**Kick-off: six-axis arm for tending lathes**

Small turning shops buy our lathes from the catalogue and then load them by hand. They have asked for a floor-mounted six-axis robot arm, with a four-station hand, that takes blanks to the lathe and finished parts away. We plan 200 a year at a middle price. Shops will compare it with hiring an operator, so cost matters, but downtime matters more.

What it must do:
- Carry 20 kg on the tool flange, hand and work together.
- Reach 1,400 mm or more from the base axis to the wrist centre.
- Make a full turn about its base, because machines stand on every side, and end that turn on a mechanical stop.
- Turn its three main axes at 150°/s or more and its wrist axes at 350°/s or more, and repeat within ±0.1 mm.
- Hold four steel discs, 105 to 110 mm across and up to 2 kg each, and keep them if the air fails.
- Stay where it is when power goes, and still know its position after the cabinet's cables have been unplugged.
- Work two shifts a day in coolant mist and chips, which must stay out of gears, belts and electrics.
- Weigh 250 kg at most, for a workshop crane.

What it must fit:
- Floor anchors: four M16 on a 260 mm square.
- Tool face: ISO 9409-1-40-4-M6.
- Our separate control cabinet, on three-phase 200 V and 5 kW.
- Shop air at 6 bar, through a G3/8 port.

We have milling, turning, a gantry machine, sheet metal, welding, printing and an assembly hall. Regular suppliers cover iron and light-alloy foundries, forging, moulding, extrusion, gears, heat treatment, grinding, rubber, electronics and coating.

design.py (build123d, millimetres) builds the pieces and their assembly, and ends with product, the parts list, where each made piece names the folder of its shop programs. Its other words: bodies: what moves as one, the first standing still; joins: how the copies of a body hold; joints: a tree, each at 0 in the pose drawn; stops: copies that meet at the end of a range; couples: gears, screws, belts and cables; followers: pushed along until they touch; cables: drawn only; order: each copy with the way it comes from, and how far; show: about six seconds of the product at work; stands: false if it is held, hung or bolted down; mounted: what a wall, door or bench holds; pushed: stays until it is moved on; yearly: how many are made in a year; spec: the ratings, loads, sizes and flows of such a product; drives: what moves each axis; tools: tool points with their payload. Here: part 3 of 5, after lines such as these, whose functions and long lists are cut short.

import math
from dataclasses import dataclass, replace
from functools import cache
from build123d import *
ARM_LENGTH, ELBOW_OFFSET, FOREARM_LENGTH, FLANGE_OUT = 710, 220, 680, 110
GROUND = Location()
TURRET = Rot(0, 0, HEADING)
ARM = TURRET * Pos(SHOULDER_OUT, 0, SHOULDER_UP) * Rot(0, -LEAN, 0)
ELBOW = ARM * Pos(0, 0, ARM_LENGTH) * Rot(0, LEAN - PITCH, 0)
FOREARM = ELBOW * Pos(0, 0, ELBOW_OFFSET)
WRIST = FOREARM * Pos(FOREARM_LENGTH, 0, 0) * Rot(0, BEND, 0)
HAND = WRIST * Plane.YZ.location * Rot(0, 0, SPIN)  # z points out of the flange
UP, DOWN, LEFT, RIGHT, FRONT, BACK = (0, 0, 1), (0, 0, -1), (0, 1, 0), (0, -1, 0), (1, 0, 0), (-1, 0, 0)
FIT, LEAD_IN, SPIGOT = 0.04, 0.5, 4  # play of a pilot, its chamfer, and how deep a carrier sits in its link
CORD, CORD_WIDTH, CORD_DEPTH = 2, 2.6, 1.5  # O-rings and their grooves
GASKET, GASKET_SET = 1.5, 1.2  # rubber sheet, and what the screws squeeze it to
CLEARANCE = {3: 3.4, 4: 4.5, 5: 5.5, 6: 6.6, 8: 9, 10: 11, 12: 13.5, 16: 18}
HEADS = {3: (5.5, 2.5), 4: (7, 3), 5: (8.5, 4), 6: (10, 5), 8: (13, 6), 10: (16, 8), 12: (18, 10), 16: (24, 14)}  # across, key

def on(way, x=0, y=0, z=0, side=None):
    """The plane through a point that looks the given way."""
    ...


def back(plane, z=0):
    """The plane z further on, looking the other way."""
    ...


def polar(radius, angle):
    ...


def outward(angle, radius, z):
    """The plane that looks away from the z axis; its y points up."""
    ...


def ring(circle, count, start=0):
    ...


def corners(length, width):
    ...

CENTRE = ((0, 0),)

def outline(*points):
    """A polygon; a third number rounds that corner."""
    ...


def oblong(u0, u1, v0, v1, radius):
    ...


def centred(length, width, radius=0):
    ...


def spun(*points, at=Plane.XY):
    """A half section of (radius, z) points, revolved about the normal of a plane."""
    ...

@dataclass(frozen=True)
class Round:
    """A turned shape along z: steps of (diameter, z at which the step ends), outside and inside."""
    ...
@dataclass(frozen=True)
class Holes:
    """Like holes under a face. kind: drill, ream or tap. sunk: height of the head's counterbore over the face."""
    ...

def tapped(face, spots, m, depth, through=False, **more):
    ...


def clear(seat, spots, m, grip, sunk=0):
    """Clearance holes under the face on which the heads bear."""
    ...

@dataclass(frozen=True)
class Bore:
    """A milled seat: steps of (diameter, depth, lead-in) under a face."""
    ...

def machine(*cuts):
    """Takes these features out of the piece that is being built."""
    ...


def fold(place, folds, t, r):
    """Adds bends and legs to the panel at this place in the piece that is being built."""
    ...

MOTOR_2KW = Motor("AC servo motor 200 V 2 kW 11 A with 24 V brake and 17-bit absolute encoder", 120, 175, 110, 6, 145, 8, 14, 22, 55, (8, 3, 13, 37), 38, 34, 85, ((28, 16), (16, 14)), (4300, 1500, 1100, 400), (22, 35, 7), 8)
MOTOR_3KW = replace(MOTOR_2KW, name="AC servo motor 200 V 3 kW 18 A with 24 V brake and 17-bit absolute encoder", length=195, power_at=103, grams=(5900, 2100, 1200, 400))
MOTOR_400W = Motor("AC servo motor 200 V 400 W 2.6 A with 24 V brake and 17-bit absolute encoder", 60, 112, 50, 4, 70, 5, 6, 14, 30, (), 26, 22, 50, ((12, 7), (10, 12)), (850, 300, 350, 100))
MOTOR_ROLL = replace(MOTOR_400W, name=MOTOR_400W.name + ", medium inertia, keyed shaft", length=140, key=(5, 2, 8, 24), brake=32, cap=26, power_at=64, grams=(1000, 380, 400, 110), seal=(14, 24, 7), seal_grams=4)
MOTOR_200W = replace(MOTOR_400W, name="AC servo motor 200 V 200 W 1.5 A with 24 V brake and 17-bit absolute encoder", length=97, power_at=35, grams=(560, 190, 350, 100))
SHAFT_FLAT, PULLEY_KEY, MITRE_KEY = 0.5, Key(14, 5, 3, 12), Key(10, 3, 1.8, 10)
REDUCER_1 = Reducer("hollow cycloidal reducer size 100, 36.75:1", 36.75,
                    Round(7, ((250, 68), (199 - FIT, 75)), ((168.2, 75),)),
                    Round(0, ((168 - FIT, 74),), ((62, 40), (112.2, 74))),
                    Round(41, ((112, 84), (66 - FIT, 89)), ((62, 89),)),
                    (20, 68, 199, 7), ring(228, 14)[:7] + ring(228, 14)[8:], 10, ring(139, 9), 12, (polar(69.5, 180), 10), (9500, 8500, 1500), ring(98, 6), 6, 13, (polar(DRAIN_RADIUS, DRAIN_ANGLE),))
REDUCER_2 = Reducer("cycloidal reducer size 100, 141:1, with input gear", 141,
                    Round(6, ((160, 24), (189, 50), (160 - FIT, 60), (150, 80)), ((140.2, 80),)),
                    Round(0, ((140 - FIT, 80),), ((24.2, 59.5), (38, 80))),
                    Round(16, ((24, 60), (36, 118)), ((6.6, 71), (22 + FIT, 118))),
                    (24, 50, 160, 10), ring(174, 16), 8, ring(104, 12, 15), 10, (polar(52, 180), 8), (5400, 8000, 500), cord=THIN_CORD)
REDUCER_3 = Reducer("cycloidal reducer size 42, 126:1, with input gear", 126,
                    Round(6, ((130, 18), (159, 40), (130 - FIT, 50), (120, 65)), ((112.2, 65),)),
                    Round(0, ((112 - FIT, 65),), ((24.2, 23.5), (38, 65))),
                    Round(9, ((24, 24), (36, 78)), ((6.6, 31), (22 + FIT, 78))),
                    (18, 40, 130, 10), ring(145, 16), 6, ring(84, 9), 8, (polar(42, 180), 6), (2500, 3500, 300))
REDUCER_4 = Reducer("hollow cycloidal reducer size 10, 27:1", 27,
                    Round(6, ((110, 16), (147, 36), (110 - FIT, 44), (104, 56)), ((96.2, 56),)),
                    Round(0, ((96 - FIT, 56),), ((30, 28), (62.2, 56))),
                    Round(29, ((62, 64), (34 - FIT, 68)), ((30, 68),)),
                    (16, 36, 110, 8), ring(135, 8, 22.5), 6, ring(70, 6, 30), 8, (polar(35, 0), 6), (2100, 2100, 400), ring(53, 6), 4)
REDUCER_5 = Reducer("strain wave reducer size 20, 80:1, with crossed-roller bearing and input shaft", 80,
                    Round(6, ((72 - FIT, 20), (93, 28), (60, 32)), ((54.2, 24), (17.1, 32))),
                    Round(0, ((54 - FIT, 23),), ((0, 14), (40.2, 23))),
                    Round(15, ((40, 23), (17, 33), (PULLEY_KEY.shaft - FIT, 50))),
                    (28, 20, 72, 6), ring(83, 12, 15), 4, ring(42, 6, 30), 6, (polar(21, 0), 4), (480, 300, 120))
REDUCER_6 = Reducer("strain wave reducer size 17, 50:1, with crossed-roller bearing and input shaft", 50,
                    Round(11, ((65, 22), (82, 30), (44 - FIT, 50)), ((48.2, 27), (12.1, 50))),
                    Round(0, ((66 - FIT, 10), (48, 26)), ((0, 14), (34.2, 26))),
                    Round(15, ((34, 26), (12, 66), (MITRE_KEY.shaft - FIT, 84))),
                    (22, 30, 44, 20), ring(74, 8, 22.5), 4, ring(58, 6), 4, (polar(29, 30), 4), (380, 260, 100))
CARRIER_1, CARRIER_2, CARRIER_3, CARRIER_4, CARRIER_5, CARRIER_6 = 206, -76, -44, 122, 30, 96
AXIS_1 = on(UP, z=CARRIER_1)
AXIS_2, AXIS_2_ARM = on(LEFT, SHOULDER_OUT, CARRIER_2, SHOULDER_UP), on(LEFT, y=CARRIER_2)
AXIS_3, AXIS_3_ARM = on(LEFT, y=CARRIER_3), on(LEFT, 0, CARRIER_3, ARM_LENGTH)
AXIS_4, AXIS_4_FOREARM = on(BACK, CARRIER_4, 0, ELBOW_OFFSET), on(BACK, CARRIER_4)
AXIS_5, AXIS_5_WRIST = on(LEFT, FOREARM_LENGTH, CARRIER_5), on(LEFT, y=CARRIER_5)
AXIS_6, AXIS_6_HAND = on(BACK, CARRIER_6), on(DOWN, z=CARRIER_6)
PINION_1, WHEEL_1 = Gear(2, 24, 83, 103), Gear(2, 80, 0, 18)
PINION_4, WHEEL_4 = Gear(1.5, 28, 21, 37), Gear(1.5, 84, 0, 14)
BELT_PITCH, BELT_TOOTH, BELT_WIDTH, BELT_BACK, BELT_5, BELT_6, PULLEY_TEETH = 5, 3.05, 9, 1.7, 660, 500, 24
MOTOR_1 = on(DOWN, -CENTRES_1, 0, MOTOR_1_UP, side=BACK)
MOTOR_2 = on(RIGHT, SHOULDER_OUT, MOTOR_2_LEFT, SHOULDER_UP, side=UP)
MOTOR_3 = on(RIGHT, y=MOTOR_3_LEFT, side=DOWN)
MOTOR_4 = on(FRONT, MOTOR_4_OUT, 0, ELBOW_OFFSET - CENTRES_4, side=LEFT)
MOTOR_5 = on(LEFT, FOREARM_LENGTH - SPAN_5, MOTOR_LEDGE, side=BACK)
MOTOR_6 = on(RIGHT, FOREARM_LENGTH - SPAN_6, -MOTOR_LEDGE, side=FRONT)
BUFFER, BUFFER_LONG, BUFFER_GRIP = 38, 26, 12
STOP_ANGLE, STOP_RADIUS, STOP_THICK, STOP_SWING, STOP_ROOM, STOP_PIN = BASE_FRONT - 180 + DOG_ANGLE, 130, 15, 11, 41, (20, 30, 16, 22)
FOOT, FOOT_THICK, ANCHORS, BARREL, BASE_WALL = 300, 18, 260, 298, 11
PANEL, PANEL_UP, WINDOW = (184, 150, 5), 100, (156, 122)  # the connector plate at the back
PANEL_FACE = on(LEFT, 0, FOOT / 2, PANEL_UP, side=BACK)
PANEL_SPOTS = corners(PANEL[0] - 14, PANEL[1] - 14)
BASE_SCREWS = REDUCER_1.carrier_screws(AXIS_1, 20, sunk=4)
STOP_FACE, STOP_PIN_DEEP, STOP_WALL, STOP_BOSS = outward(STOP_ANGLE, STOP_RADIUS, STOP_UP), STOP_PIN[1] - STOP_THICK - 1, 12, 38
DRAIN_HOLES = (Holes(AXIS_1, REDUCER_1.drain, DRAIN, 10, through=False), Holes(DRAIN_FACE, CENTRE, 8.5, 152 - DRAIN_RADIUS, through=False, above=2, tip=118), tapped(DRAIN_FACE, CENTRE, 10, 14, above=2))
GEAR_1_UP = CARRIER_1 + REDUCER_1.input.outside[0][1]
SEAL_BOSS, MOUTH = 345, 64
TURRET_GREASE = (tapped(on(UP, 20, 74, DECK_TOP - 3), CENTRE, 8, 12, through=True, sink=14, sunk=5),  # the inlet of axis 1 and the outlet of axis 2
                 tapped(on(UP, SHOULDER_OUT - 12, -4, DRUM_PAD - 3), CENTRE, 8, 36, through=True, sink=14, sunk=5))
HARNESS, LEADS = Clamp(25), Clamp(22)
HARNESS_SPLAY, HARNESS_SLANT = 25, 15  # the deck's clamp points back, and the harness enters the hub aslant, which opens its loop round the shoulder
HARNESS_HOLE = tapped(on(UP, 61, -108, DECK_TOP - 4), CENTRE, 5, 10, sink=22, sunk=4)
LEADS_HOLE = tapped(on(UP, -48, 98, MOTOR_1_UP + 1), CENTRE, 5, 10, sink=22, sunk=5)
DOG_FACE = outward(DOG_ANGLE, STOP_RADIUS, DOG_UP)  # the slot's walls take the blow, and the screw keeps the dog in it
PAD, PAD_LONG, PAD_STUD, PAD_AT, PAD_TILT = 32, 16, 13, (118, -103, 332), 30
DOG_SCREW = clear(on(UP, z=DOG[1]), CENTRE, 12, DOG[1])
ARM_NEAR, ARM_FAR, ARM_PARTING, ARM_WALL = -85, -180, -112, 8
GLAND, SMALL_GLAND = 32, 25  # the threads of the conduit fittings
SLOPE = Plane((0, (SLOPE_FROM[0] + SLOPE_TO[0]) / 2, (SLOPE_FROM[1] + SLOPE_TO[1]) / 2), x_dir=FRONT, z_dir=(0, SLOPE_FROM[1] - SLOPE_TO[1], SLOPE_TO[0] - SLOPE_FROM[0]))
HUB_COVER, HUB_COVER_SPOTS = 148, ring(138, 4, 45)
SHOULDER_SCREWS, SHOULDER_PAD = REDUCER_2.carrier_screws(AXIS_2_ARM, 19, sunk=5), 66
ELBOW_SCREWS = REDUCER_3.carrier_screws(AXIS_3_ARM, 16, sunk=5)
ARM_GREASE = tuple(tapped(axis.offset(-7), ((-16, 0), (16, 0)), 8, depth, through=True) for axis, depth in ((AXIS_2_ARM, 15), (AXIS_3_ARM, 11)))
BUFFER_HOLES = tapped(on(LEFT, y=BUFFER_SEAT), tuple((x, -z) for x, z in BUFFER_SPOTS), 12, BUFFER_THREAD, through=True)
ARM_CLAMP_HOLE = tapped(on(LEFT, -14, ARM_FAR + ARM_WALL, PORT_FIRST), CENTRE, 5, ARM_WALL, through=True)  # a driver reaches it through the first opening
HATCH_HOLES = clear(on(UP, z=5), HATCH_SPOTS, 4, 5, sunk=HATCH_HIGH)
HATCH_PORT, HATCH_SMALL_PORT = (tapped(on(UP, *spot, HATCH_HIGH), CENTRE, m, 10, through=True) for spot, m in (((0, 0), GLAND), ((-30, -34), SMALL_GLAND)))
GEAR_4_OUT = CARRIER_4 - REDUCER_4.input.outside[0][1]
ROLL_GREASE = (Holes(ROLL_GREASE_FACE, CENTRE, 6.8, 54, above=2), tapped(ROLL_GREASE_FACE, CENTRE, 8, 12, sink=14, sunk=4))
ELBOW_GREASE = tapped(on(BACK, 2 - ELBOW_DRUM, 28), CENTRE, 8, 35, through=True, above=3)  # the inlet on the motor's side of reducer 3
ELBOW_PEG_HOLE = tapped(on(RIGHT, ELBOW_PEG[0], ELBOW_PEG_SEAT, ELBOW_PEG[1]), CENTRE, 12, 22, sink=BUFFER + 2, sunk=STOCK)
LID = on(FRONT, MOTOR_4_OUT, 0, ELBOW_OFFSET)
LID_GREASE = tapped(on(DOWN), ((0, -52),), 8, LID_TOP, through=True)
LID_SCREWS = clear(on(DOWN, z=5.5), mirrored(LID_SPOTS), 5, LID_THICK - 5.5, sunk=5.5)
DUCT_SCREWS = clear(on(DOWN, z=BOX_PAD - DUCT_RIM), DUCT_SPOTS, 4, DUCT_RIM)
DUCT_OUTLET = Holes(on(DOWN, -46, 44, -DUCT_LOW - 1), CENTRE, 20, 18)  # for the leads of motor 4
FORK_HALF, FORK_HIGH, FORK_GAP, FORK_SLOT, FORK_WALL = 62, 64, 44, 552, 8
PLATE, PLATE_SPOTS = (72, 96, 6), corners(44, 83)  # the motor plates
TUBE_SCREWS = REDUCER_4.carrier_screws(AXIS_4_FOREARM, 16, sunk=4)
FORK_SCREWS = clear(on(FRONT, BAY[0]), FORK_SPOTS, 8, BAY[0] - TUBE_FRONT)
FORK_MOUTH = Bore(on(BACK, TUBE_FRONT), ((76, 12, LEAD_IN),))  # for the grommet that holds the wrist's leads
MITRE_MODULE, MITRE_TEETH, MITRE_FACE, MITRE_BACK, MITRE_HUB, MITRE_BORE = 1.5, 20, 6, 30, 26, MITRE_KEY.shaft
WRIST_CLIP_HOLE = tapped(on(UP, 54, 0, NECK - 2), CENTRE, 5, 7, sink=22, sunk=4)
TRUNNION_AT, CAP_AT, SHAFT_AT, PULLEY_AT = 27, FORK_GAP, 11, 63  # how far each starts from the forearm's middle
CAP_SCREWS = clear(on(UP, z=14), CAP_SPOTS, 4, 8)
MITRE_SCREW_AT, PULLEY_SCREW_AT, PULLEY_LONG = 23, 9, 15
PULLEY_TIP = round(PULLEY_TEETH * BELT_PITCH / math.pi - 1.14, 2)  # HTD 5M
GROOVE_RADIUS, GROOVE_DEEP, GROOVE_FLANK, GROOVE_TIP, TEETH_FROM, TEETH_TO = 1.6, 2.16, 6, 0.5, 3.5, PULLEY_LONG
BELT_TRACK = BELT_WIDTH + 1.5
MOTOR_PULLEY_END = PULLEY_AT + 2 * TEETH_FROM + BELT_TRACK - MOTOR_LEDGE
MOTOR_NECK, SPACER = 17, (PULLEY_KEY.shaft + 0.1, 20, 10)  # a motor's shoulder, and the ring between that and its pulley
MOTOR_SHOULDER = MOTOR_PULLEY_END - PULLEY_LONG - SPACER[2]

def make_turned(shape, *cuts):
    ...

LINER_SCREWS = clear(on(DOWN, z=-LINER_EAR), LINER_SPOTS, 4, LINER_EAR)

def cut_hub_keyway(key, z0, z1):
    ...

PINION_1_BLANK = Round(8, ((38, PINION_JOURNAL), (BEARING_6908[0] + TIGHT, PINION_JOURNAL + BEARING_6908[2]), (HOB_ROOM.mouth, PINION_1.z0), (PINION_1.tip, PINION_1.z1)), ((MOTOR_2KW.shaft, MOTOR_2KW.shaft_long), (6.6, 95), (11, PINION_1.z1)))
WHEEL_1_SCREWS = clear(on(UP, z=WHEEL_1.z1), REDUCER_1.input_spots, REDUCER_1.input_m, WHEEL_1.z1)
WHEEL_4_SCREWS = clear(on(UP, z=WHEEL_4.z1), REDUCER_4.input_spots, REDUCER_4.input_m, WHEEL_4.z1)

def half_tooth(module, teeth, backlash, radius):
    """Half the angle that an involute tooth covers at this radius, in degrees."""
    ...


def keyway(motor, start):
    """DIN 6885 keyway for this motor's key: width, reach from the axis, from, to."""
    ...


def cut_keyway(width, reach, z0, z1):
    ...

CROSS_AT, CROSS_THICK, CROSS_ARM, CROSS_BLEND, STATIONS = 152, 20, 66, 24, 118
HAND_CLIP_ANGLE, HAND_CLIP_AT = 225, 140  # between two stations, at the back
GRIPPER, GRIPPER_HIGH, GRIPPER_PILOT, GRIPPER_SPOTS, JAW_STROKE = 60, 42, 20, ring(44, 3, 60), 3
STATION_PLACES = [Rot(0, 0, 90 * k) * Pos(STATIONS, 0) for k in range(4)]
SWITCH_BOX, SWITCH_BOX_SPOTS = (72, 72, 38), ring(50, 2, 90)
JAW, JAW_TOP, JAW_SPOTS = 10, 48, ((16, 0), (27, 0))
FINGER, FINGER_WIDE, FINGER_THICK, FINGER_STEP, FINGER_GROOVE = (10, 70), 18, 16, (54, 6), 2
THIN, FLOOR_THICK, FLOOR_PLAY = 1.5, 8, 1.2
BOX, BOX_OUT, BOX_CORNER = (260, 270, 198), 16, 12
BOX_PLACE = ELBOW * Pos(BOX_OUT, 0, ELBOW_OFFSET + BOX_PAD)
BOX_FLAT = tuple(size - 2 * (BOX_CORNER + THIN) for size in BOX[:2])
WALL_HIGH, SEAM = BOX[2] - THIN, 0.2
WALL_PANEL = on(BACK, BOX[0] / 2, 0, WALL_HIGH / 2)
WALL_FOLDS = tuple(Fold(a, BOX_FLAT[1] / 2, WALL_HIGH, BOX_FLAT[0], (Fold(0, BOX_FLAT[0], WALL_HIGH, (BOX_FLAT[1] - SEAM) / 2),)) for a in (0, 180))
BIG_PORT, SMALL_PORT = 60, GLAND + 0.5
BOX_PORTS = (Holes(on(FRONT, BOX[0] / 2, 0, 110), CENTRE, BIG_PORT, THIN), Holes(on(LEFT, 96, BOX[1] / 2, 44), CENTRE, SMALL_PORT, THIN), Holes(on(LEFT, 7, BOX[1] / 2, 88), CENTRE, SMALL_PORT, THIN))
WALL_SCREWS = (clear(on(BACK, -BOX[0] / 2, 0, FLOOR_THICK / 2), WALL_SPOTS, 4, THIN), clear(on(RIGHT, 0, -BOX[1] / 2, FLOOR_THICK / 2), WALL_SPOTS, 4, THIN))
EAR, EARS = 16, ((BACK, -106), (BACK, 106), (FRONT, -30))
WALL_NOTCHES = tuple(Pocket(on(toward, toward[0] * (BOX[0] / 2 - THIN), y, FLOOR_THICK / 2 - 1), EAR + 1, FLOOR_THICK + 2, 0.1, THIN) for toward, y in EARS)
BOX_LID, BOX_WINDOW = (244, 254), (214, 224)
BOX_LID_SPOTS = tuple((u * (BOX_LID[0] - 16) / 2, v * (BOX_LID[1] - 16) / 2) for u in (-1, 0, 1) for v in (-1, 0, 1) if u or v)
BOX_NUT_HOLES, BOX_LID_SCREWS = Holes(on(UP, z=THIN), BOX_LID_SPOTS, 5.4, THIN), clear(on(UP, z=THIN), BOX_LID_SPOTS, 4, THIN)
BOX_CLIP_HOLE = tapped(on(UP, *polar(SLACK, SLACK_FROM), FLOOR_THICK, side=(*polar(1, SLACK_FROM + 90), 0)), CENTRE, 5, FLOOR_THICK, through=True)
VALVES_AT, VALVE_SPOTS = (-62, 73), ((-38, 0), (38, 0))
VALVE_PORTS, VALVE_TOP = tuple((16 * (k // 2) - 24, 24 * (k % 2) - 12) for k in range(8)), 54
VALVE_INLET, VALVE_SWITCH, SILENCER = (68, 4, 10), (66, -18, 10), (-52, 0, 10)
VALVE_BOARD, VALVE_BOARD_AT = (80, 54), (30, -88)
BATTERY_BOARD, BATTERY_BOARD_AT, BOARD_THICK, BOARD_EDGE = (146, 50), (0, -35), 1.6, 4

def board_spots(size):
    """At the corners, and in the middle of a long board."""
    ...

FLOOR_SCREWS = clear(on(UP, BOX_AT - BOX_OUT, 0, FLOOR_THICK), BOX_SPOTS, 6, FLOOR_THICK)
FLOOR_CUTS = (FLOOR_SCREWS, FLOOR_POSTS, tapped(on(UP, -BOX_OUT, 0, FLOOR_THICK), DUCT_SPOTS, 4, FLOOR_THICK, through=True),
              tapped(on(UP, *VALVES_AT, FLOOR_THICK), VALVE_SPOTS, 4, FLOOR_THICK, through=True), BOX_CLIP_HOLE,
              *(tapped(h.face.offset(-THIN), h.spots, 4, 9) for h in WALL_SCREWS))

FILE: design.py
@dataclass(frozen=True)
class Socket:
    """A round socket with a square flange, and its place on the connector plate."""

    at: tuple
    flange: float
    pitch: float
    m: int
    front: float
    rear: float

    def screws(self):
        return clear(on(UP, z=3), corners(self.pitch, self.pitch), self.m, 3)


# MIL-DTL-5015 shells 40 and 22 and MIL-DTL-26482 shell 22, each with a sealed back shell that clamps its leads
BACK_SHELL = 34
POWER_SOCKET, WRIST_SOCKET, SIGNAL_SOCKET = Socket((-44, 22), 69.9, 55.55, 4, 63.5, 59), Socket((56, 8), 41.3, 31.75, 3, 34.9, 32), Socket((14, 40), 39.7, 31.75, 3, 34.9, 32)
SOCKET_SIZES = (POWER_SOCKET, SIGNAL_SOCKET, WRIST_SOCKET)
AIR_AT, AIR_THREAD = (58, 46), 20
PANEL_TOP = on(UP, z=PANEL[2])
PANEL_SCREWS = clear(PANEL_TOP, PANEL_SPOTS, 5, PANEL[2])
SOCKET_HOLES = tuple(Holes(PANEL_TOP, (s.at,), s.rear + 1, PANEL[2]) for s in SOCKET_SIZES)
SOCKET_THREADS = tuple(tapped(on(UP, *s.at, PANEL[2]), s.screws().spots, s.m, PANEL[2], through=True) for s in SOCKET_SIZES)

EARTH_THREAD = tapped(on(DOWN), ((24, 0),), 5, PANEL[2], through=True)
PANEL_POSTS = Holes(on(UP, *BATTERY_BOARD_AT, PANEL[2]), board_spots(BATTERY_BOARD), 4.2, PANEL[2])
PANEL_CUTS = (PANEL_SCREWS, *SOCKET_HOLES, Holes(PANEL_TOP, (AIR_AT,), AIR_THREAD + 0.6, PANEL[2]), *SOCKET_THREADS, EARTH_THREAD, PANEL_POSTS)
HUB_COVER_SCREWS = clear(on(UP, z=THIN), HUB_COVER_SPOTS, 4, THIN)
HUB_COVER_CUTS = (HUB_COVER_SCREWS, Holes(on(UP, z=THIN), CENTRE, BIG_PORT, THIN))
PLATE_SCREWS = clear(on(UP, z=PLATE[2]), PLATE_SPOTS, 4, PLATE[2])
PLATE_CUTS = (Holes(on(UP, z=PLATE[2]), CENTRE, MOTOR_400W.pilot + 0.3, PLATE[2]), tapped(on(UP, z=PLATE[2]), MOTOR_400W.spots(), 5, PLATE[2], through=True))


def make_sheet(panel, sketch, t, r=0, folds=(), cuts=()):
    with BuildPart() as sheet:
        extrude(panel * sketch, t)
        fold(panel.location, folds, t, r)
        machine(*cuts)
    return sheet.part


def wall_outline():
    return centred(BOX_FLAT[1], WALL_HIGH)


def make_box_wall():
    """One strip, rolled round four corners and welded up at the back."""
    return make_sheet(WALL_PANEL, wall_outline(), THIN, BOX_CORNER, WALL_FOLDS, (*BOX_PORTS, *WALL_SCREWS, *WALL_NOTCHES))


def frame_outline(outside, window, radius):
    with BuildSketch() as frame:
        add(centred(*outside[:2], radius))
        add(centred(*window, 6), mode=Mode.SUBTRACT)
    return frame.sketch


def top_outline():
    return frame_outline(BOX, BOX_WINDOW, BOX_CORNER + THIN)


def make_box_top():
    return make_sheet(Plane.XY, top_outline(), THIN, cuts=(BOX_NUT_HOLES,))


def box_lid_outline():
    return centred(*BOX_LID, 8)


def make_box_lid():
    return make_sheet(Plane.XY, box_lid_outline(), THIN, cuts=(BOX_LID_SCREWS,))


LID_GASKET_HOLES, PANEL_GASKET_HOLES = clear(on(UP, z=GASKET), BOX_LID_SPOTS, 4, GASKET), clear(on(UP, z=GASKET), PANEL_SPOTS, 5, GASKET)


def lid_gasket_outline():
    return frame_outline(BOX_LID, BOX_WINDOW, 8)


def make_lid_gasket():
    return make_sheet(Plane.XY, lid_gasket_outline(), GASKET, cuts=(LID_GASKET_HOLES,))


def panel_gasket_outline():
    return frame_outline(PANEL, WINDOW, 5)


def make_panel_gasket():
    return make_sheet(Plane.XY, panel_gasket_outline(), GASKET, cuts=(PANEL_GASKET_HOLES,))


def floor_outline():
    """It bears on the box's back and right walls, where the screws are, and has its play at the other two."""
    x, y = (size / 2 - THIN for size in BOX[:2])
    with BuildSketch() as floor:
        add(oblong(-x, x - FLOOR_PLAY, -y, y - FLOOR_PLAY, BOX_CORNER + 2))
        with Locations(*((toward[0] * (BOX[0] / 2 - 4), y) for toward, y in EARS)):
            Rectangle(8, EAR)
    return floor.sketch


def make_box_floor():
    return make_sheet(Plane.XY, floor_outline(), FLOOR_THICK, cuts=FLOOR_CUTS)


def panel_outline():
    return centred(*PANEL[:2], 5)


def make_connector_plate():
    return make_sheet(Plane.XY, panel_outline(), PANEL[2], cuts=PANEL_CUTS)


def hub_cover_outline():
    with BuildSketch() as disc:
        Circle(HUB_COVER / 2)
    return disc.sketch


def make_hub_cover():
    return make_sheet(Plane.XY, hub_cover_outline(), THIN, cuts=HUB_COVER_CUTS)


BUFFER_PLATE_HOLES = clear(on(UP, z=THIN), BUFFER_HOLES.spots, 12, THIN)


def buffer_plate_outline():
    """The waisted link under the arm's two buffers."""
    with BuildSketch() as link:
        with BuildLine():
            waist = Line(*BUFFER_HOLES.spots)
        SlotArc(waist, 26)
        with Locations(*BUFFER_HOLES.spots):
            Circle(BUFFER / 2)
        fillet(link.vertices().filter_by(lambda v: v.distance_to(waist @ 0.5) < BUFFER / 2), 4)
    return link.sketch


def make_buffer_plate():
    return make_sheet(Plane.XY, buffer_plate_outline(), THIN, cuts=(BUFFER_PLATE_HOLES,))


def plate_outline():
    """The slots let the motor slide, to tension its belt."""
    with BuildSketch() as plate:
        add(centred(*PLATE[:2], 6))
        with Locations(*PLATE_SPOTS):
            SlotOverall(10, CLEARANCE[4], mode=Mode.SUBTRACT)
    return plate.sketch


def make_motor_plate():
    return make_sheet(Plane.XY, plate_outline(), PLATE[2], cuts=PLATE_CUTS)


def board_screws(size):
    return Holes(on(UP, z=BOARD_THICK), board_spots(size), 3.2, BOARD_THICK)


CELLS = ((-34, 13), (34, 13))  # two AA holders, Keystone 2460
HOLDER_PEGS = Holes(on(UP, z=BOARD_THICK), tuple((x + 23.24 * s, y - 6 * s) for x, y in CELLS for s in (1, -1)), 2.64, BOARD_THICK)


def make_battery_board():
    return make_sheet(Plane.XY, centred(*BATTERY_BOARD), BOARD_THICK, cuts=(board_screws(BATTERY_BOARD), HOLDER_PEGS))


def make_valve_board():
    return make_sheet(Plane.XY, centred(*VALVE_BOARD), BOARD_THICK, cuts=(board_screws(VALVE_BOARD),))


# ---------------------------------------------------------------- bought parts
@cache
def make_screw(standard, m, length):
    (head, key), r, tip = HEADS[m], m / 2, min(0.12 * m, 0.6)
    shank = ((0, -length), (r - tip, -length), (r, tip - length), (r, 0))
    if standard == "ISO4762":
        top, high = ((head / 2, 0), (head / 2, 0.9 * m), (0.45 * head, m)), m
    elif standard == "ISO7380":
        top, high, key = ((0.95 * m, 0), (0.95 * m, 0.08 * m), (0.86 * m, 0.22 * m), (0.4 * m, 0.55 * m)), 0.55 * m, 0.62 * m
    else:
        top, high, key = (), 0, m / 2
    with BuildPart() as screw:
        add(spun(*shank, *top, (0, high)))
        extrude(Plane.XY.offset(high) * outline(*ring(key / math.cos(math.pi / 6), 6)), -(0.55 * high or 0.45 * m), mode=Mode.SUBTRACT)
    return screw.part


ANCHOR_WASHER, ANCHOR_LONG = (17, 30, 3), 160  # the anchors reach 139 mm into the floor


def make_anchor_screw():
    # What lies in the floor is left undrawn
    with BuildPart() as screw:
        add(make_screw("ISO4762", 16, ANCHOR_LONG))
        split(bisect_by=Plane.XY.offset(-FOOT_THICK - ANCHOR_WASHER[2]))
    return screw.part


def make_stop_pin():
    """A shoulder screw, ISO 7379."""
    d, long, m, thread_long = STOP_PIN
    with BuildPart() as pin:
        revolve(Round(-long - thread_long, ((m, -long), (d - FIT, 0), (30, 14))).section(), Axis.Z)
        extrude(Plane.XY.offset(14) * outline(*ring(11.5, 6)), -7, mode=Mode.SUBTRACT)
    return pin.part


def make_key(key):
    with BuildPart() as piece:
        add(replace(key.seat(0), face=Plane.XY).tools())
    return piece.part


def make_clinch_nut():
    return make_turned(Round(-0.9, ((5.4, 0), (7.9, 2)), ((4, 2),), 0))


@cache
def make_dowel(d, length):
    return make_turned(Round(0, ((d, length),), chamfer=d / 10))


# A diamond pin clocks a joint that a pilot or a round dowel centres. Its head bears on two narrow lands, and gives 0.1 each way toward that centre
PIN_LAND, PIN_WAIST, PIN_TIGHT = 0.2, 0.7, 0.02  # a land and the relieved width, as shares of the diameter; the mean of p6 on the shank


@cache
def make_diamond_pin(d, shank, head):
    """Its shank points to -z. Its head is relieved along x, and its lands look along y."""
    land, waist = PIN_LAND * d / 2, PIN_WAIST * d / 2
    with BuildPart() as pin:
        with BuildSketch():
            Circle((d + PIN_TIGHT) / 2)
        extrude(amount=-shank)
        chamfer(pin.edges().group_by(Axis.Z)[0], d / 10)
        with BuildPart():
            with BuildSketch():
                Circle((d - FIT) / 2)
            tip = extrude(amount=head)
            chamfer(tip.edges().group_by(Axis.Z)[-1], d / 10)
            extrude(outline((waist, 0), (land, d / 2), (-land, d / 2), (-waist, 0), (-land, -d / 2), (land, -d / 2)), head, mode=Mode.INTERSECT)
    return pin.part


def make_ring(bore, outside, width):
    return make_turned(Round(0, ((outside, width),), ((bore, width),), 0.5 * (width > 3)))


def make_inner_ring(bearing):
    return make_ring(bearing[0], bearing[3], bearing[2])


def make_outer_ring(bearing):
    return make_ring(bearing[4], bearing[1], bearing[2])


def make_seal(bore, outside, width):
    """A rotary shaft seal with its lip toward z = 0, as it is before its seat and its shaft squeeze it."""
    r, big, lip = bore / 2, outside / 2 + 0.12, bore / 2 - 0.3
    return spun((big - 1.2, 0), (big, 0), (big, width - 0.6), (big - 0.6, width), (r + 1, width), (r + 0.8, 3), (lip, 1.8), (lip, 1.4), (r + 1, 0.5), (r + 2.4, 0.5), (r + 2.4, width - 1.5), (big - 1.2, width - 1.5))


def make_o_ring(bore, cord):
    with BuildPart() as o_ring:
        Torus((bore + cord) / 2, cord / 2)
    return o_ring.part


def motor_section(motor):
    """The frame between the flange and the encoder, scalloped to let the screws by."""
    with BuildSketch() as frame:
        add(centred(motor.side - 4, motor.side - 4, motor.side / 12))
        with PolarLocations(motor.circle / 2 + 10, 4, 45):
            SlotOverall(20 + HEADS[motor.m][0] + 4, HEADS[motor.m][0] + 4 + motor.side / 60, mode=Mode.SUBTRACT)
    return frame.sketch


def add_socket(motor, k):
    d, high = motor.sockets[k]
    extrude(motor.socket(k).offset(-motor.side / 12) * centred(d + 4 + 4 * (d > 20), d + 4 + 4 * (d > 20), 2), motor.side / 12 + high - socket_thread(d))
    add(spun((0, 0), (d / 2, 0), (d / 2, high), (d / 2 - 1.5, high), (d / 2 - 1.5, high - 3), (0, high - 3), at=motor.socket(k)))


def socket_thread(d):
    return 10 if d > 20 else 6 if d > 12 else 5


def motor_levels(motor):
    """Where the brake and the encoder begin, and the diameter of the rotor."""
    return motor.brake + motor.cap - motor.length, motor.cap - motor.length, 0.5 * motor.side


@cache
def make_stator(motor):
    (brake, _, rotor), neck = motor_levels(motor), motor.shaft if motor.key else MOTOR_NECK
    with BuildPart() as stator:
        extrude(centred(motor.side, motor.side, motor.side / 14), -motor.flange)
        extrude(Plane.XY.offset(-motor.flange) * motor_section(motor), brake + motor.flange)
        revolve(Round(-1, ((motor.pilot - FIT, motor.pilot_long),)).section(), Axis.Z)
        add_socket(motor, 0)
        add(spun((0, brake), (rotor / 2 + 0.5, brake), (rotor / 2 + 0.5, -motor.flange), (neck / 2 + 0.05, -motor.flange), (neck / 2 + 0.05, 10), (0, 10)), mode=Mode.SUBTRACT)
        machine(motor.screws())
        if motor.seal:
            machine(Bore(back(motor.nose()), ((*motor.seal[1:], LEAD_IN),)))
    return stator.part


@cache
def make_brake(motor):
    brake, cap, _ = motor_levels(motor)
    with BuildPart() as part:
        extrude(Plane.XY.offset(cap) * motor_section(motor), motor.brake)
        chamfer(part.edges().group_by(Axis.Z)[-1], 0.6)
        machine(Holes(on(UP, z=brake), CENTRE, motor.shaft + 0.1, motor.brake))
    return part.part


@cache
def make_encoder(motor):
    _, cap, _ = motor_levels(motor)
    radius = motor.side / 2 - 2 - motor.side / 12
    with BuildPart() as encoder:
        add(spun((0, -motor.length), (radius - 1, -motor.length, motor.side / 15), (radius + 0.5, cap), (motor.shaft / 2 + 1, cap), (motor.shaft / 2 + 1, cap - 10), (0, cap - 10)))
        add_socket(motor, 1)
    return encoder.part


def cut_flat(d, z0, z1):
    extrude(Plane.XY.offset(z0) * outline((d / 2 - SHAFT_FLAT, -d), (d, -d), (d, d), (d / 2 - SHAFT_FLAT, d)), z1 - z0, mode=Mode.SUBTRACT)


MOTOR_KEYSEAT = PULLEY_KEY.seat(MOTOR_PULLEY_END - PULLEY_LONG / 2)
GENERATOR_KEYSEATS = {5: PULLEY_KEY.seat(PULLEY_AT + PULLEY_LONG / 2 - CARRIER_5), 6: MITRE_KEY.seat(CARRIER_6 - MITRE_SCREW_AT)}


@cache
def make_rotor(motor):
    brake, cap, core = motor_levels(motor)
    neck = () if motor.key else ((MOTOR_NECK, MOTOR_SHOULDER),)
    with BuildPart() as rotor:
        revolve(Round(cap - 8, ((motor.shaft - FIT, brake + 0.2), (core, -motor.flange - 0.2), *neck, (motor.shaft - FIT, motor.shaft_long))).section(), Axis.Z)
        if motor.key:
            width, high, z0, z1 = motor.key
            extrude(on(FRONT, 0, 0, (z0 + z1) / 2) * centred(width - FIT, z1 - z0, width / 2 - 0.5), motor.shaft / 2 + high)
            machine(motor.end_thread())
        else:
            cut_flat(motor.shaft, MOTOR_PULLEY_END - PULLEY_LONG, motor.shaft_long)
            machine(MOTOR_KEYSEAT)
    return rotor.part


def plug_bend(d):
    return 0.6 * d - 1


def make_plug(d, long, bend):
    """A keyed plug with a coupling nut on z = 0, its back shell angled toward +x."""
    grip, r = socket_thread(d), d / 2 + (3 if d > 12 else 2)
    with BuildPart() as plug:
        add(spun((d / 2, 0), (r - 0.5, 0), (r, 0.5), (r, grip + 3), (r - 2, grip + 4), (r - 2, long), (0, long), (0, grip), (d / 2, grip)))
        if bend:
            with BuildSketch(Plane.XY.offset(long)):
                Circle(0.76 * r - 1.5)
            revolve(axis=Axis((plug_bend(d), 0, long), LEFT), revolution_arc=bend)
    return plug.part


PLUGS = {"Power plug": (28, 50, 50), "Encoder plug": (16, 26, 0), "Angled encoder plug": (16, 14, 90), "Wrist power plug": (12, 11, 90), "Wrist plug": (10, 11, 90)}


def make_case(reducer):
    return make_turned(reducer.case, reducer.screws())


def make_carrier(reducer):
    return make_turned(reducer.carrier, *reducer.carrier_holes())


def make_input_sleeve(reducer):
    return make_turned(reducer.input, reducer.input_holes())


def make_input_gear(reducer):
    """The keyed end looks toward the motor, its key toward -y; the teeth are inside the reducer."""
    end = reducer.input.outside[-1][1]
    with BuildPart() as gear:
        revolve(reducer.input.section(), Axis.Z)
        cut_keyway(*keyway(MOTOR_2KW, 0)[:2], end - 32, end)
    return gear.part


def make_wave_generator(reducer, keyseat):
    d, end = reducer.input.outside[-1]
    with BuildPart() as generator:
        revolve(reducer.input.section(), Axis.Z)
        cut_flat(d + FIT, end - 16, end)
        machine(keyseat)
    return generator.part


MITRE_THREAD = tapped(on(FRONT, MITRE_HUB / 2, 0, MITRE_SCREW_AT), CENTRE, 4, MITRE_HUB / 2 - 2, through=True)


@cache
def make_mitre_gear():
    """The apex of its cone is the origin."""
    m, r = MITRE_MODULE, MITRE_MODULE * MITRE_TEETH / 2
    cone, lean = r * math.sqrt(2), math.sqrt(0.5)
    inner = 1 - MITRE_FACE / cone
    flank = [polar(cone + m * k, half_tooth(m, 2 * cone / m, 0.2, cone + m * k)) for k in (-1.6, -0.8, -0.4, 0, 0.5, 0.95)]
    heel = [Vector(r + (u - cone) * lean, side * v, r - (u - cone) * lean) for side in (1, -1) for u, v in flank[::side]]
    tooth = Solid.make_loft([Wire.make_polygon([p * size for p in heel]) for size in (1, inner)], ruled=True)
    root = (r - 1.25 * m * lean, r + 1.25 * m * lean)
    with BuildPart() as gear:
        add(spun((MITRE_BORE / 2, root[1] * inner - 0.2), (root[0] * inner - 0.2, root[1] * inner - 0.2), (root[0] + 0.2, root[1] + 0.2), (MITRE_HUB / 2, root[1] + 1.5), (MITRE_HUB / 2, MITRE_BACK), (MITRE_BORE / 2, MITRE_BACK)))
        with PolarLocations(0, MITRE_TEETH):
            add(tooth)
        cut_hub_keyway(MITRE_KEY, 0, MITRE_BACK)
        machine(MITRE_THREAD)
    return gear.part


def make_belt(span):
    """From the motor's pulley at the origin to the wrist's, along +x."""
    # Its teeth are drawn on the two free runs only, and without their root fillets
    with BuildPart() as belt:
        with BuildSketch():
            with Locations((span / 2, 0)):
                SlotCenterToCenter(span, PULLEY_TIP + 2 * BELT_BACK)
                SlotCenterToCenter(span, PULLEY_TIP, mode=Mode.SUBTRACT)
                with GridLocations(BELT_PITCH, PULLEY_TIP - 1, round(span / BELT_PITCH) - 5, 2):
                    Circle(BELT_TOOTH / 2)
        extrude(amount=BELT_WIDTH)
    return belt.part


GRIPPER_THREADS = tapped(on(DOWN), GRIPPER_SPOTS, 5, 12)
GRIPPER_PORTS = tapped(on(BACK, -GRIPPER / 2, 0, 17), ((-8, 0), (8, 0)), 5, 6)
SWITCH_THREADS = tuple(tapped(outward(angle, GRIPPER / 2, 20), CENTRE, 3, 6) for angle in (120, 240))
JAW_THREADS = tapped(on(UP, z=JAW_TOP), JAW_SPOTS, 4, 8)


def jaw_section(play):
    a, b = JAW / 2 + play, JAW / 2 + 3 + play
    return Plane.YZ * outline((-b, 31 - play), (b, 31 - play), (b, 36 + play), (a, 36 + play), (a, JAW_TOP), (-a, JAW_TOP), (-a, 36 + play), (-b, 36 + play))


def make_gripper():
    with BuildPart() as guide:
        extrude(jaw_section(0.05), GRIPPER)
        extrude(Plane.XY.offset(26.9) * oblong(15 - JAW_STROKE, 21 + JAW_STROKE, -3.2, 3.2, 1), 5)
    with BuildPart() as gripper:
        with BuildSketch() as body:
            RegularPolygon(GRIPPER / 2, 6, major_radius=False, rotation=30)
            fillet(body.vertices(), 7)
        extrude(amount=GRIPPER_HIGH)
        revolve(Round(-2.5, ((GRIPPER_PILOT - FIT, 1),)).section(), Axis.Z)
        with PolarLocations(0, 3):
            add(guide.part, mode=Mode.SUBTRACT)
        machine(GRIPPER_THREADS, GRIPPER_PORTS, *SWITCH_THREADS)
    return gripper.part


def make_jaw():
    with BuildPart() as jaw:
        extrude(Pos(10, 0, 0) * jaw_section(0), 23)
        extrude(Plane.XY.offset(27) * oblong(15, 21, -3, 3, 1), 5)
        machine(JAW_THREADS)
    return jaw.part


FITTING_AXIS, FITTING_REACH = 10, 19


def make_air_fitting():
    """A banjo with a throttle needle; its tube leaves toward -y."""
    with BuildPart() as fitting:
        revolve(Round(-4, ((5, 0), (9, 3), (12, 17), (8, 20), (4, 23), (8, 28))).section(), Axis.Z)
        add(spun((0, 0), (5.5, 0), (5.5, FITTING_REACH - 3), (4.5, FITTING_REACH - 3), (4.5, FITTING_REACH), (2, FITTING_REACH), (2, 8), (0, 8), at=on(RIGHT, z=FITTING_AXIS)))
    return fitting.part


# Two switches on each gripper tell the controller that its jaws are open, or closed on a part. Their leads meet in a box under the plate's middle.
SWITCH, SWITCH_LEAD, SWITCH_PORT = (26, 11, 7), 17, (42, 19, 14)  # a port's distance from the box's middle, to the side, and from its foot
SWITCH_SCREW, SWITCH_BOX_SCREWS = clear(on(UP, z=SWITCH[2]), CENTRE, 3, SWITCH[2]), clear(on(UP, z=23), SWITCH_BOX_SPOTS, 4, 23, sunk=SWITCH_BOX[2] - 23)


def make_jaw_switch():
    """Its lead leaves toward +x."""
    with BuildPart() as switch:
        extrude(centred(*SWITCH[:2], 2), SWITCH[2])
        add(spun((0, 0), (2.8, 0), (2.2, SWITCH_LEAD), (0, SWITCH_LEAD), at=on(FRONT, 0, 0, SWITCH[2] / 2)))
        machine(SWITCH_SCREW)
    return switch.part


def switch_port(side, across):
    """The box's sides look between the stations."""
    return Rot(0, 0, 45 + 90 * side) * on(FRONT, SWITCH_PORT[0], across * SWITCH_PORT[1], SWITCH_PORT[2]).location


def make_switch_box():
    with BuildPart() as box:
        extrude(Rot(0, 0, 45) * centred(*SWITCH_BOX[:2], 6), SWITCH_BOX[2])
        fillet(box.edges().group_by(Axis.Z)[-1], 3)
        add([spun((0, -8), (5, -8), (5, 0, 1), (0, 0)).moved(switch_port(side, across)) for side in range(4) for across in (-1, 1, 0)[:2 + (45 + 90 * side == HAND_CLIP_ANGLE)]])
        machine(SWITCH_BOX_SCREWS)
    return box.part


EYE = (8, 13, 6, 20, 8)  # DIN 580: thread, shank, collar, the eye's bore and its section


def make_eye_bolt():
    m, shank, collar, bore, section = EYE
    with BuildPart() as eye:
        add(spun((0, -shank), (m / 2 - 0.6, -shank), (m / 2, 0.6 - shank), (m / 2, 0), (bore / 2, 0), (bore / 2, collar / 2), (0.35 * bore, collar), (0, collar)))
        with Locations(Plane.XZ.shift_origin((0, 0, bore / 2 + section + 0.5))):
            Torus((bore + section) / 2, section / 2)
    return eye.part


BUFFER_SCREWS = clear(on(UP, z=BUFFER_GRIP), CENTRE, 12, BUFFER_GRIP, sunk=BUFFER_LONG - BUFFER_GRIP)


def make_buffer():
    """Its screw clamps its steel core to the seat."""
    with BuildPart() as buffer:
        add(spun((0, 0), (BUFFER / 2, 0), (BUFFER / 2, BUFFER_LONG, 4), (0, BUFFER_LONG)))
        machine(BUFFER_SCREWS)
    return buffer.part


def make_shoulder_pad():
    return make_turned(Round(-PAD_STUD, ((8, 0), (PAD, PAD_LONG))))


def make_grommet(hole, bore):
    """Its groove sits on the sheet, whose face is z = 0."""
    r, lip, wall = hole / 2, hole / 2 + 1.5, THIN
    inside = ((r - 4, -wall - 2.5), (bore / 2, -wall), (bore / 2, 0), (r - 4, 2.5)) if 0 < bore < hole - 10 else ((bore / 2, -wall - 2.5), (bore / 2, 2.5))
    return spun((lip - 1, 2.5), (lip, 0), (r, 0), (r, -wall), (lip, -wall), (r - 1, -wall - 2.5), *inside)


# Slit rubber plugs grip the leads over axis 1, in the fork's mouth and under the cable cover
BUNDLES = ((0, -12, HARNESS.bore), (0, 13, LEADS.bore))
FORK_LEADS = ((0, 29, 7), (-26, 0, 5), (-13, -27, 7), (15, -26, 5))  # y, z, diameter: power and encoder leads of motors 5 and 6
ROLL_LEADS, OUTLET_PLUG = ((4, 0, 7), (-4.5, 0, 5)), Round(-7, ((DUCT_OUTLET.d + 0.4, 0), (DUCT_OUTLET.d + 5, 2.5)))  # those of motor 4, in the cable cover's outlet
HARNESS_PLUG, FORK_PLUG = Round(-6, ((MOUTH + 0.4, 0), (MOUTH + 10, 3))), Round(0, ((FORK_MOUTH.steps[0][0] + 0.4, 10),))


def make_lead_grommet(shape, leads):
    top = shape.outside[-1][1]
    return make_turned(shape, *(Holes(on(UP, u, v, top), CENTRE, d, top - shape.start) for u, v, d in leads))


GLAND_BEND, GLAND_LEG = 20, 6


def make_elbow_gland():
    """Its thread points to -z, and its mouth to +x."""
    with BuildPart() as gland:
        revolve(Round(-10, ((GLAND, 0), (GLAND + 4, 3)), ((25, 3),)).section(), Axis.Z)
        with BuildSketch(Plane.XY.offset(3)):
            Circle(14.5)
            Circle(12.5, mode=Mode.SUBTRACT)
        revolve(axis=Axis((GLAND_BEND, 0, 3), LEFT), revolution_arc=90)
        add(spun((12.5, 0), (14.5, 0), (15, GLAND_LEG), (12.5, GLAND_LEG), at=on(FRONT, GLAND_BEND, 0, 3 + GLAND_BEND)))
    return gland.part


# Two elbows turn the conduit of motor 3 from the hatch toward the motor, close under the hub, where the cable cover never sweeps
TURN_BEND, TURN_LEG = 21, 14
TURN_MOUTH = on(FRONT, TURN_BEND + TURN_LEG, 0, 3 + TURN_BEND, side=DOWN)


def make_conduit_elbow():
    """Its male thread points to -z, and its female thread to +x."""
    r = SMALL_GLAND / 2
    with BuildPart() as elbow:
        revolve(Round(-BUSH_THREAD, ((SMALL_GLAND, 0), (SMALL_GLAND + 6, 3)), ((SMALL_GLAND - 5, 3),)).section(), Axis.Z)
        with BuildSketch(Plane.XY.offset(3)):
            Circle(r + 1)
            Circle(r - 2.5, mode=Mode.SUBTRACT)
        revolve(axis=Axis((TURN_BEND, 0, 3), LEFT), revolution_arc=90)
        add(spun((r - 2.5, -TURN_LEG), (r + 1, -TURN_LEG), (r + 3, 2 - TURN_LEG), (r + 3, 0), (r, 0), (r, -11), (r - 2.5, -11), at=TURN_MOUTH))
    return elbow.part


BUSH_THREAD, BUSH_HIGH, BUSH_FLOOR, ARM_CONDUIT, MOTOR_CONDUIT = 9, 14, 2, 24, 20


def make_bush(m, conduit):
    """A straight fitting. Its claws lock in the conduit's corrugations, and its insert grips the leads."""
    return make_turned(Round(-BUSH_THREAD, ((m, 0), (m + 6, 4), (conduit + 5, BUSH_HIGH)), ((conduit - 3, BUSH_FLOOR), (conduit, BUSH_HIGH))))


CONDUIT, SLIDING, WRAP = 28, 31, 17  # the hand's conduit, the bore in which it slides, and the spiral wrap that takes its tubes round the flange
CLIP_HIGH, LOCK_HIGH, HAND_CLIP_HIGH = 25, 49, 36
CLIP_SCREW = clear(on(UP, z=4), CENTRE, 5, 4, sunk=2 * LOCK_HIGH)


def make_conduit_clip(high, bore, wide=14):
    with BuildPart() as clip:
        add(spun((0, 0), (10, 0), (10, 6), (6.8, high - bore / 2 - 0.1), (0, high - bore / 2 - 0.1)))
        revolve(on(FRONT, -wide / 2, 0, high).location * Round(0, ((bore + 6, wide),), ((bore, wide),), 1).section(), Axis((0, 0, high), FRONT))
        machine(CLIP_SCREW)
    return clip.part


def make_base_socket(size):
    with BuildPart() as socket:
        extrude(centred(size.flange, size.flange, 4), 3)
        revolve(Round(-BACK_SHELL, ((size.rear - 8, -18), (size.rear, 1), (size.front, 20)), ((0, 8), (size.front - 5, 20)), 0).section(), Axis.Z)
        extrude(Plane.XY.offset(8) * oblong(-1.5, 1.5, size.front / 2 - 4.5, size.front / 2 - 1, 0.4), 12)
        machine(size.screws())
    return socket.part


def make_air_inlet():
    """A bulkhead union with a G3/8 port."""
    with BuildPart() as union:
        extrude(outline(*ring(28, 6)), 16)
        revolve(Round(-20, ((AIR_THREAD, 1),)).section(), Axis.Z)
        add(spun((0, -20), (4, -20), (4, 4), (8.33, 4), (8.33, 16), (0, 16)), mode=Mode.SUBTRACT)
    return union.part


LUG_THICK, LUG_LONG, LUG_AXIS = 1, 17, 2.8


def make_earth_lug():
    """A ring terminal with its barrel toward -x."""
    with BuildPart() as lug:
        with BuildSketch():
            Circle(5)
            Rectangle(12, 4, align=(Align.MAX, Align.CENTER))
            Circle(2.65, mode=Mode.SUBTRACT)
        extrude(amount=LUG_THICK)
        add(spun((0, 0), (2.6, 0), (2.6, 8), (2, 8), (2, 3), (0, 3), at=on(BACK, 8 - LUG_LONG, 0, LUG_AXIS)))
    return lug.part


def make_lock_nut(d):
    with BuildPart() as nut:
        extrude(outline(*ring(1.15 * d + 5, 6)), 6)
        machine(Holes(on(UP, z=6), CENTRE, d, 6))
    return nut.part


VALVE_SCREWS = clear(on(UP, z=20), VALVE_SPOTS, 4, 20)


def make_valve_manifold():
    with BuildPart() as valves:
        extrude(centred(88, 56, 2), 20)
        with BuildSketch(Plane.XY.offset(20)):
            with GridLocations(16, 1, 4, 1):
                RectangleRounded(15, 84, 2)
        extrude(amount=30)
        # push-in ports for the eight tubes, the non-return valve of the supply, the pressure switch, the silencer, and the socket of the coils
        with BuildSketch(Plane.XY.offset(20)):
            with Locations(*VALVE_PORTS):
                Circle(4.5)
        extrude(amount=VALVE_TOP - 20)
        add(spun((0, -26), (8, -26), (8, -8), (7, -8), (7, 0), (0, 0), at=on(FRONT, *VALVE_INLET)))
        add(spun((0, -24), (9, -24), (9, 0, 2), (0, 0), at=on(FRONT, *VALVE_SWITCH)))
        add(spun((0, -10), (6, -10), (6, 8, 2), (0, 8), at=on(BACK, *SILENCER)))
        extrude(on(RIGHT, 8, -40, 36) * centred(14, 10, 1), 8)
        machine(VALVE_SCREWS)
    return valves.part


def make_spacer(length):
    """A hexagon spacer, M3, with its stud toward -z."""
    with BuildPart() as spacer:
        extrude(outline(*ring(6.3, 6)), length)
        revolve(Round(-6, ((3, 1),), chamfer=0.3).section(), Axis.Z)
        machine(Holes(on(UP, z=length), CENTRE, 3, 6))
    return spacer.part


HARNESS_SCREW = clear(on(UP, z=2), CENTRE, 5, 2)


def make_harness_clamp(size):
    x, _, z = size.centre
    with BuildPart() as clamp:
        with BuildSketch(Plane.XZ):
            add(outline((-6, 0), (7, 0), (9, 2), (x - 3, 3), (x - 8, 6), (6, 2), (-6, 2)))
            with Locations((x, z)):
                Circle(size.bore / 2 + 1.2)
                Circle(size.bore / 2, mode=Mode.SUBTRACT)
        extrude(amount=6, both=True)
        machine(HARNESS_SCREW)
    return clamp.part


def make_standoff(length):
    return make_turned(Round(0, ((4.2, length),), ((3, length),), 0))


# ---------------------------------------------------------------- where the copies stand
def at(frame, plane):
    return frame * plane.location


MOTORS = {1: (MOTOR_2KW, at(TURRET, MOTOR_1)), 2: (MOTOR_3KW, at(TURRET, MOTOR_2)), 3: (MOTOR_2KW, at(ELBOW, MOTOR_3)),
          4: (MOTOR_ROLL, at(ELBOW, MOTOR_4)), 5: (MOTOR_400W, at(FOREARM, MOTOR_5)), 6: (MOTOR_200W, at(FOREARM, MOTOR_6))}
M1, M2, M3, M4, M5, M6 = (place for _, place in MOTORS.values())

CASES = {1: (REDUCER_1, at(TURRET, AXIS_1)), 2: (REDUCER_2, at(TURRET, AXIS_2)), 3: (REDUCER_3, at(ELBOW, AXIS_3)),
         4: (REDUCER_4, at(ELBOW, AXIS_4)), 5: (REDUCER_5, at(FOREARM, AXIS_5)), 6: (REDUCER_6, at(WRIST, AXIS_6))}
C1, C2, C3, C4, C5, C6 = (place for _, place in CASES.values())
K1, K2, K3, K4, K5, K6 = at(GROUND, AXIS_1), at(ARM, AXIS_2_ARM), at(ARM, AXIS_3_ARM), at(FOREARM, AXIS_4_FOREARM), at(WRIST, AXIS_5_WRIST), at(HAND, AXIS_6_HAND)
SLEEVE_1, SLEEVE_4 = C1 * Rot(0, 0, 180 / WHEEL_1.teeth), C4 * Rot(0, 0, 180 / WHEEL_4.teeth)
GEAR_1, GEAR_4 = SLEEVE_1 * Pos(0, 0, GEAR_1_UP - CARRIER_1), SLEEVE_4 * Pos(0, 0, CARRIER_4 - GEAR_4_OUT)
CROSS = at(WRIST, on(RIGHT))  # z runs from the wrist's centre to the right, along axis 5
MITRE_6 = at(WRIST, on(FRONT)) * Rot(0, 0, 180 / MITRE_TEETH)
TRUNNION_PLACE, CAP_PLACE = CROSS * Pos(0, 0, TRUNNION_AT), at(FOREARM, on(RIGHT, FOREARM_LENGTH, -CAP_AT))
LID_PLACE, PANEL_PLACE, HATCH_PLACE = at(ELBOW, LID), at(GROUND, PANEL_FACE.offset(GASKET_SET)), at(ARM, SLOPE)
HUB_COVER_PLACE, DUCT_PLACE, CROSS_PLATE = at(ARM, on(RIGHT, y=ARM_FAR)), ELBOW * Pos(0, 0, ELBOW_OFFSET), HAND * Pos(0, 0, CROSS_AT)
VALVES_PLACE, BOX_LID_PLACE = BOX_PLACE * Pos(*VALVES_AT, FLOOR_THICK), BOX_PLACE * Pos(0, 0, BOX[2] + GASKET_SET)
UNDER = Pos(0, 0, -(GASKET + GASKET_SET) / 2)  # a gasket under its cover
STOP_PLACE, DOG_PLACE = at(GROUND, STOP_FACE) * Rot(0, 0, -STOP_SWING), at(TURRET, DOG_FACE)
VALVE_POST, BATTERY_POST = 8, 12
VALVE_BOARD_PLACE = BOX_PLACE * Pos(*VALVE_BOARD_AT, FLOOR_THICK + VALVE_POST)
BATTERY_BOARD_PLACE = PANEL_PLACE * Pos(*BATTERY_BOARD_AT, PANEL[2] - BATTERY_POST) * Rot(180, 0, 0)
GRIPPERS = [CROSS_PLATE * Pos(0, 0, CROSS_THICK) * p for p in STATION_PLACES]
SWITCH_BOX_PLACE = CROSS_PLATE * Pos(0, 0, CROSS_THICK)
SWITCHES = [at(g, holes.face) * Rot(0, 0, turn) for g in GRIPPERS for holes, turn in zip(SWITCH_THREADS, (-20, 200))]
JAWS = [g * Rot(0, 0, 120 * k) for g in GRIPPERS for k in range(3)]
FINGERS = [jaw * Pos(0, 0, JAW_TOP - FINGER_GROOVE) for jaw in JAWS]
GOLD, RED = (0, 1, 2, 9, 10, 11), (3, 4, 5, 6, 7, 8)  # the jaws that load blanks, and those that take finished parts
ROTOR_5 = M5 * Rot(0, 0, 180)  # with its flat toward the wrist, where a key reaches the set screw
ON_MOTOR = Pos(0, 0, MOTOR_PULLEY_END) * Rot(180, 0, 0)
CROSS_SHAFT_PLACE, GENERATOR_6 = CROSS * Pos(0, 0, SHAFT_AT), C6 * Rot(0, 0, -180 / MITRE_TEETH)
PULLEYS = [ROTOR_5 * ON_MOTOR, C5 * Pos(0, 0, PULLEY_AT - CARRIER_5), M6 * ON_MOTOR, CROSS * Pos(0, 0, PULLEY_AT)]
BELT_AT = PULLEY_AT + TEETH_FROM + (BELT_TRACK - BELT_WIDTH) / 2
COVERS = [at(FOREARM, on(toward).offset(FORK_HALF + GASKET_SET)) for toward in (LEFT, RIGHT)]
LOCKING_CLIPS = [at(BOX_PLACE, BOX_CLIP_HOLE.face), at(WRIST, WRIST_CLIP_HOLE.face)]
HATCH_ELBOW = at(HATCH_PLACE, HATCH_SMALL_PORT.face) * Rot(0, 0, 180)
BUFFERS, PEGS = [ARM * p * Pos(0, 0, THIN) for p in BUFFER_HOLES.places()], [ELBOW * p for p in ELBOW_PEG_HOLE.places()]
SOCKETS = [PANEL_PLACE * Pos(*s.at, PANEL[2]) for s in SOCKET_SIZES]


def seats(holes, *frames, lift=0):
    return [frame * place * Pos(0, 0, lift) for frame in frames for place in holes.places()]


def plug_place(n, k, turn=0):
    motor, place = MOTORS[n]
    d, high = motor.sockets[k]
    return at(place, motor.socket(k)) * Pos(0, 0, high - socket_thread(d)) * Rot(0, 0, turn)


def o_ring_place(place, z, deep=CORD_DEPTH):
    return place * Pos(0, 0, z + deep / 2)


def pin_place(frame, spot, head):
    """A diamond pin on a joint face, with its head up or down and its relief toward the frame's axis."""
    return frame * Plane((*spot, 0), x_dir=(*spot, 0), z_dir=head).location


HARNESS_CLAMPS, LEAD_CLAMP = [seats(HARNESS_HOLE, TURRET)[0] * Rot(0, 0, -HARNESS_SPLAY), *seats(ARM_CLAMP_HOLE, ARM)], seats(LEADS_HOLE, TURRET)[0] * Rot(0, 0, 20)

# name: standard, thread, length, places
# Cap screws are class 12.9. Into or onto aluminium they get only the torque of class 8.8: M4 2.5, M5 5, M6 9 and M8 22 N m.
# All screws are set with medium thread locker, and the grease plugs with thread sealant. The gear rooms are filled with lithium grease NLGI 00.
SCREWS = {
    "Base screw": ("ISO4762", 12, 40, seats(BASE_SCREWS, GROUND)),
    "Base grease plug": ("ISO4026", 10, 10, seats(DRAIN_HOLES[-1], GROUND)),
    "Panel screw": ("ISO4762", 5, 14, seats(PANEL_SCREWS, PANEL_PLACE)),
    "Power socket screw": ("ISO4762", 4, 8, seats(POWER_SOCKET.screws(), SOCKETS[0])),
    "Signal socket screw": ("ISO4762", 3, 8, seats(SIGNAL_SOCKET.screws(), SOCKETS[1])),
    "Wrist socket screw": ("ISO4762", 3, 8, seats(WRIST_SOCKET.screws(), SOCKETS[2])),
    "Earth screw": ("ISO7380", 5, 8, seats(EARTH_THREAD, PANEL_PLACE, lift=3 * LUG_THICK)),
    "Battery board screw": ("ISO7380", 3, 6, seats(board_screws(BATTERY_BOARD), BATTERY_BOARD_PLACE)),
    "Turret screw": ("ISO4762", 10, 65, seats(REDUCER_1.screws(), C1)),
    "Dog screw": ("ISO4762", 12, 40, seats(DOG_SCREW, DOG_PLACE)),
    "Base gear screw": ("ISO4762", 6, 30, seats(WHEEL_1_SCREWS, GEAR_1)),
    "Base pinion screw": ("ISO4762", 6, 55, [M1 * Pos(0, 0, PINION_1_BLANK.inside[1][1])]),
    "Base motor screw": ("ISO4762", 8, 30, seats(MOTOR_2KW.screws(), M1)),
    "Turret grease plug": ("ISO4026", 8, 8, [p for h in TURRET_GREASE for p in seats(h, TURRET)]),
    "Harness screw": ("ISO4762", 5, 10, seats(HARNESS_SCREW, *HARNESS_CLAMPS, LEAD_CLAMP)),
    "Shoulder case screw": ("ISO4762", 8, 40, seats(REDUCER_2.screws(), C2)),
    "Shoulder motor screw": ("ISO4762", 8, 30, seats(MOTOR_3KW.screws(), M2)),
    "Shoulder gear screw": ("ISO4762", 6, 70, [at(C2, back(Plane.XY, REDUCER_2.input.start))]),
    "Shoulder screw": ("ISO4762", 10, 35, seats(SHOULDER_SCREWS, ARM)),
    "Arm grease plug": ("ISO4026", 8, 8, [p * Pos(0, 0, 1 - h.depth) * Rot(180, 0, 0) for h in ARM_GREASE for p in seats(h, ARM)]),
    "Buffer screw": ("ISO4762", 12, 30, seats(BUFFER_SCREWS, *BUFFERS, *PEGS)),
    "Hub cover screw": ("ISO7380", 4, 8, seats(HUB_COVER_SCREWS, HUB_COVER_PLACE)),
    "Hatch screw": ("ISO4762", 4, 12, seats(HATCH_HOLES, HATCH_PLACE)),
    "Elbow screw": ("ISO4762", 8, 30, seats(ELBOW_SCREWS, ARM)),
    "Elbow case screw": ("ISO4762", 6, 35, seats(REDUCER_3.screws(), C3)),
    "Elbow motor screw": ("ISO4762", 8, 30, seats(MOTOR_2KW.screws(), M3)),
    "Elbow gear screw": ("ISO4762", 6, 35, [at(C3, back(Plane.XY, REDUCER_3.input.start))]),
    "Elbow grease plug": ("ISO4026", 8, 8, seats(ELBOW_GREASE, ELBOW)),
    "Roll case screw": ("ISO4762", 6, 35, seats(REDUCER_4.screws(), C4)),
    "Roll gear screw": ("ISO4762", 4, 20, seats(WHEEL_4_SCREWS, GEAR_4)),
    "Roll pinion screw": ("ISO4762", 5, 16, [M4 * Pos(0, 0, PINION_4.z1)]),
    "Roll motor screw": ("ISO4762", 5, 12, seats(MOTOR_ROLL.screws(), M4)),
    "Lid screw": ("ISO4762", 5, 16, seats(LID_SCREWS, LID_PLACE)),
    "Liner screw": ("ISO4762", 4, 12, seats(LINER_SCREWS, LID_PLACE)),
    "Roll grease plug": ("ISO4026", 8, 8, [*seats(ROLL_GREASE[-1], ELBOW), *seats(LID_GREASE, LID_PLACE)]),
    "Floor screw": ("ISO4762", 6, 16, seats(FLOOR_SCREWS, BOX_PLACE)),
    "Cable cover screw": ("ISO7380", 4, 12, seats(DUCT_SCREWS, DUCT_PLACE)),
    "Valve screw": ("ISO4762", 4, 25, seats(VALVE_SCREWS, VALVES_PLACE)),
    "Valve board screw": ("ISO7380", 3, 6, seats(board_screws(VALVE_BOARD), VALVE_BOARD_PLACE)),
    "Box screw": ("ISO7380", 4, 8, [p for h in WALL_SCREWS for p in seats(h, BOX_PLACE)]),
    "Box lid screw": ("ISO7380", 4, 8, seats(BOX_LID_SCREWS, BOX_LID_PLACE)),
    "Tube screw": ("ISO4762", 8, 30, seats(TUBE_SCREWS, FOREARM)),
    "Fork screw": ("ISO4762", 8, 55, seats(FORK_SCREWS, FOREARM)),
    "Bend case screw": ("ISO4762", 4, 14, seats(REDUCER_5.screws(), C5)),
    "Cap screw": ("ISO4762", 4, 14, seats(CAP_SCREWS, CAP_PLACE)),
    "Bend motor screw": ("ISO4762", 5, 12, seats(MOTOR_400W.screws(), M5)),
    "Flange motor screw": ("ISO4762", 5, 12, seats(MOTOR_200W.screws(), M6)),
    "Plate screw": ("ISO4762", 4, 14, seats(PLATE_SCREWS, M5, M6)),
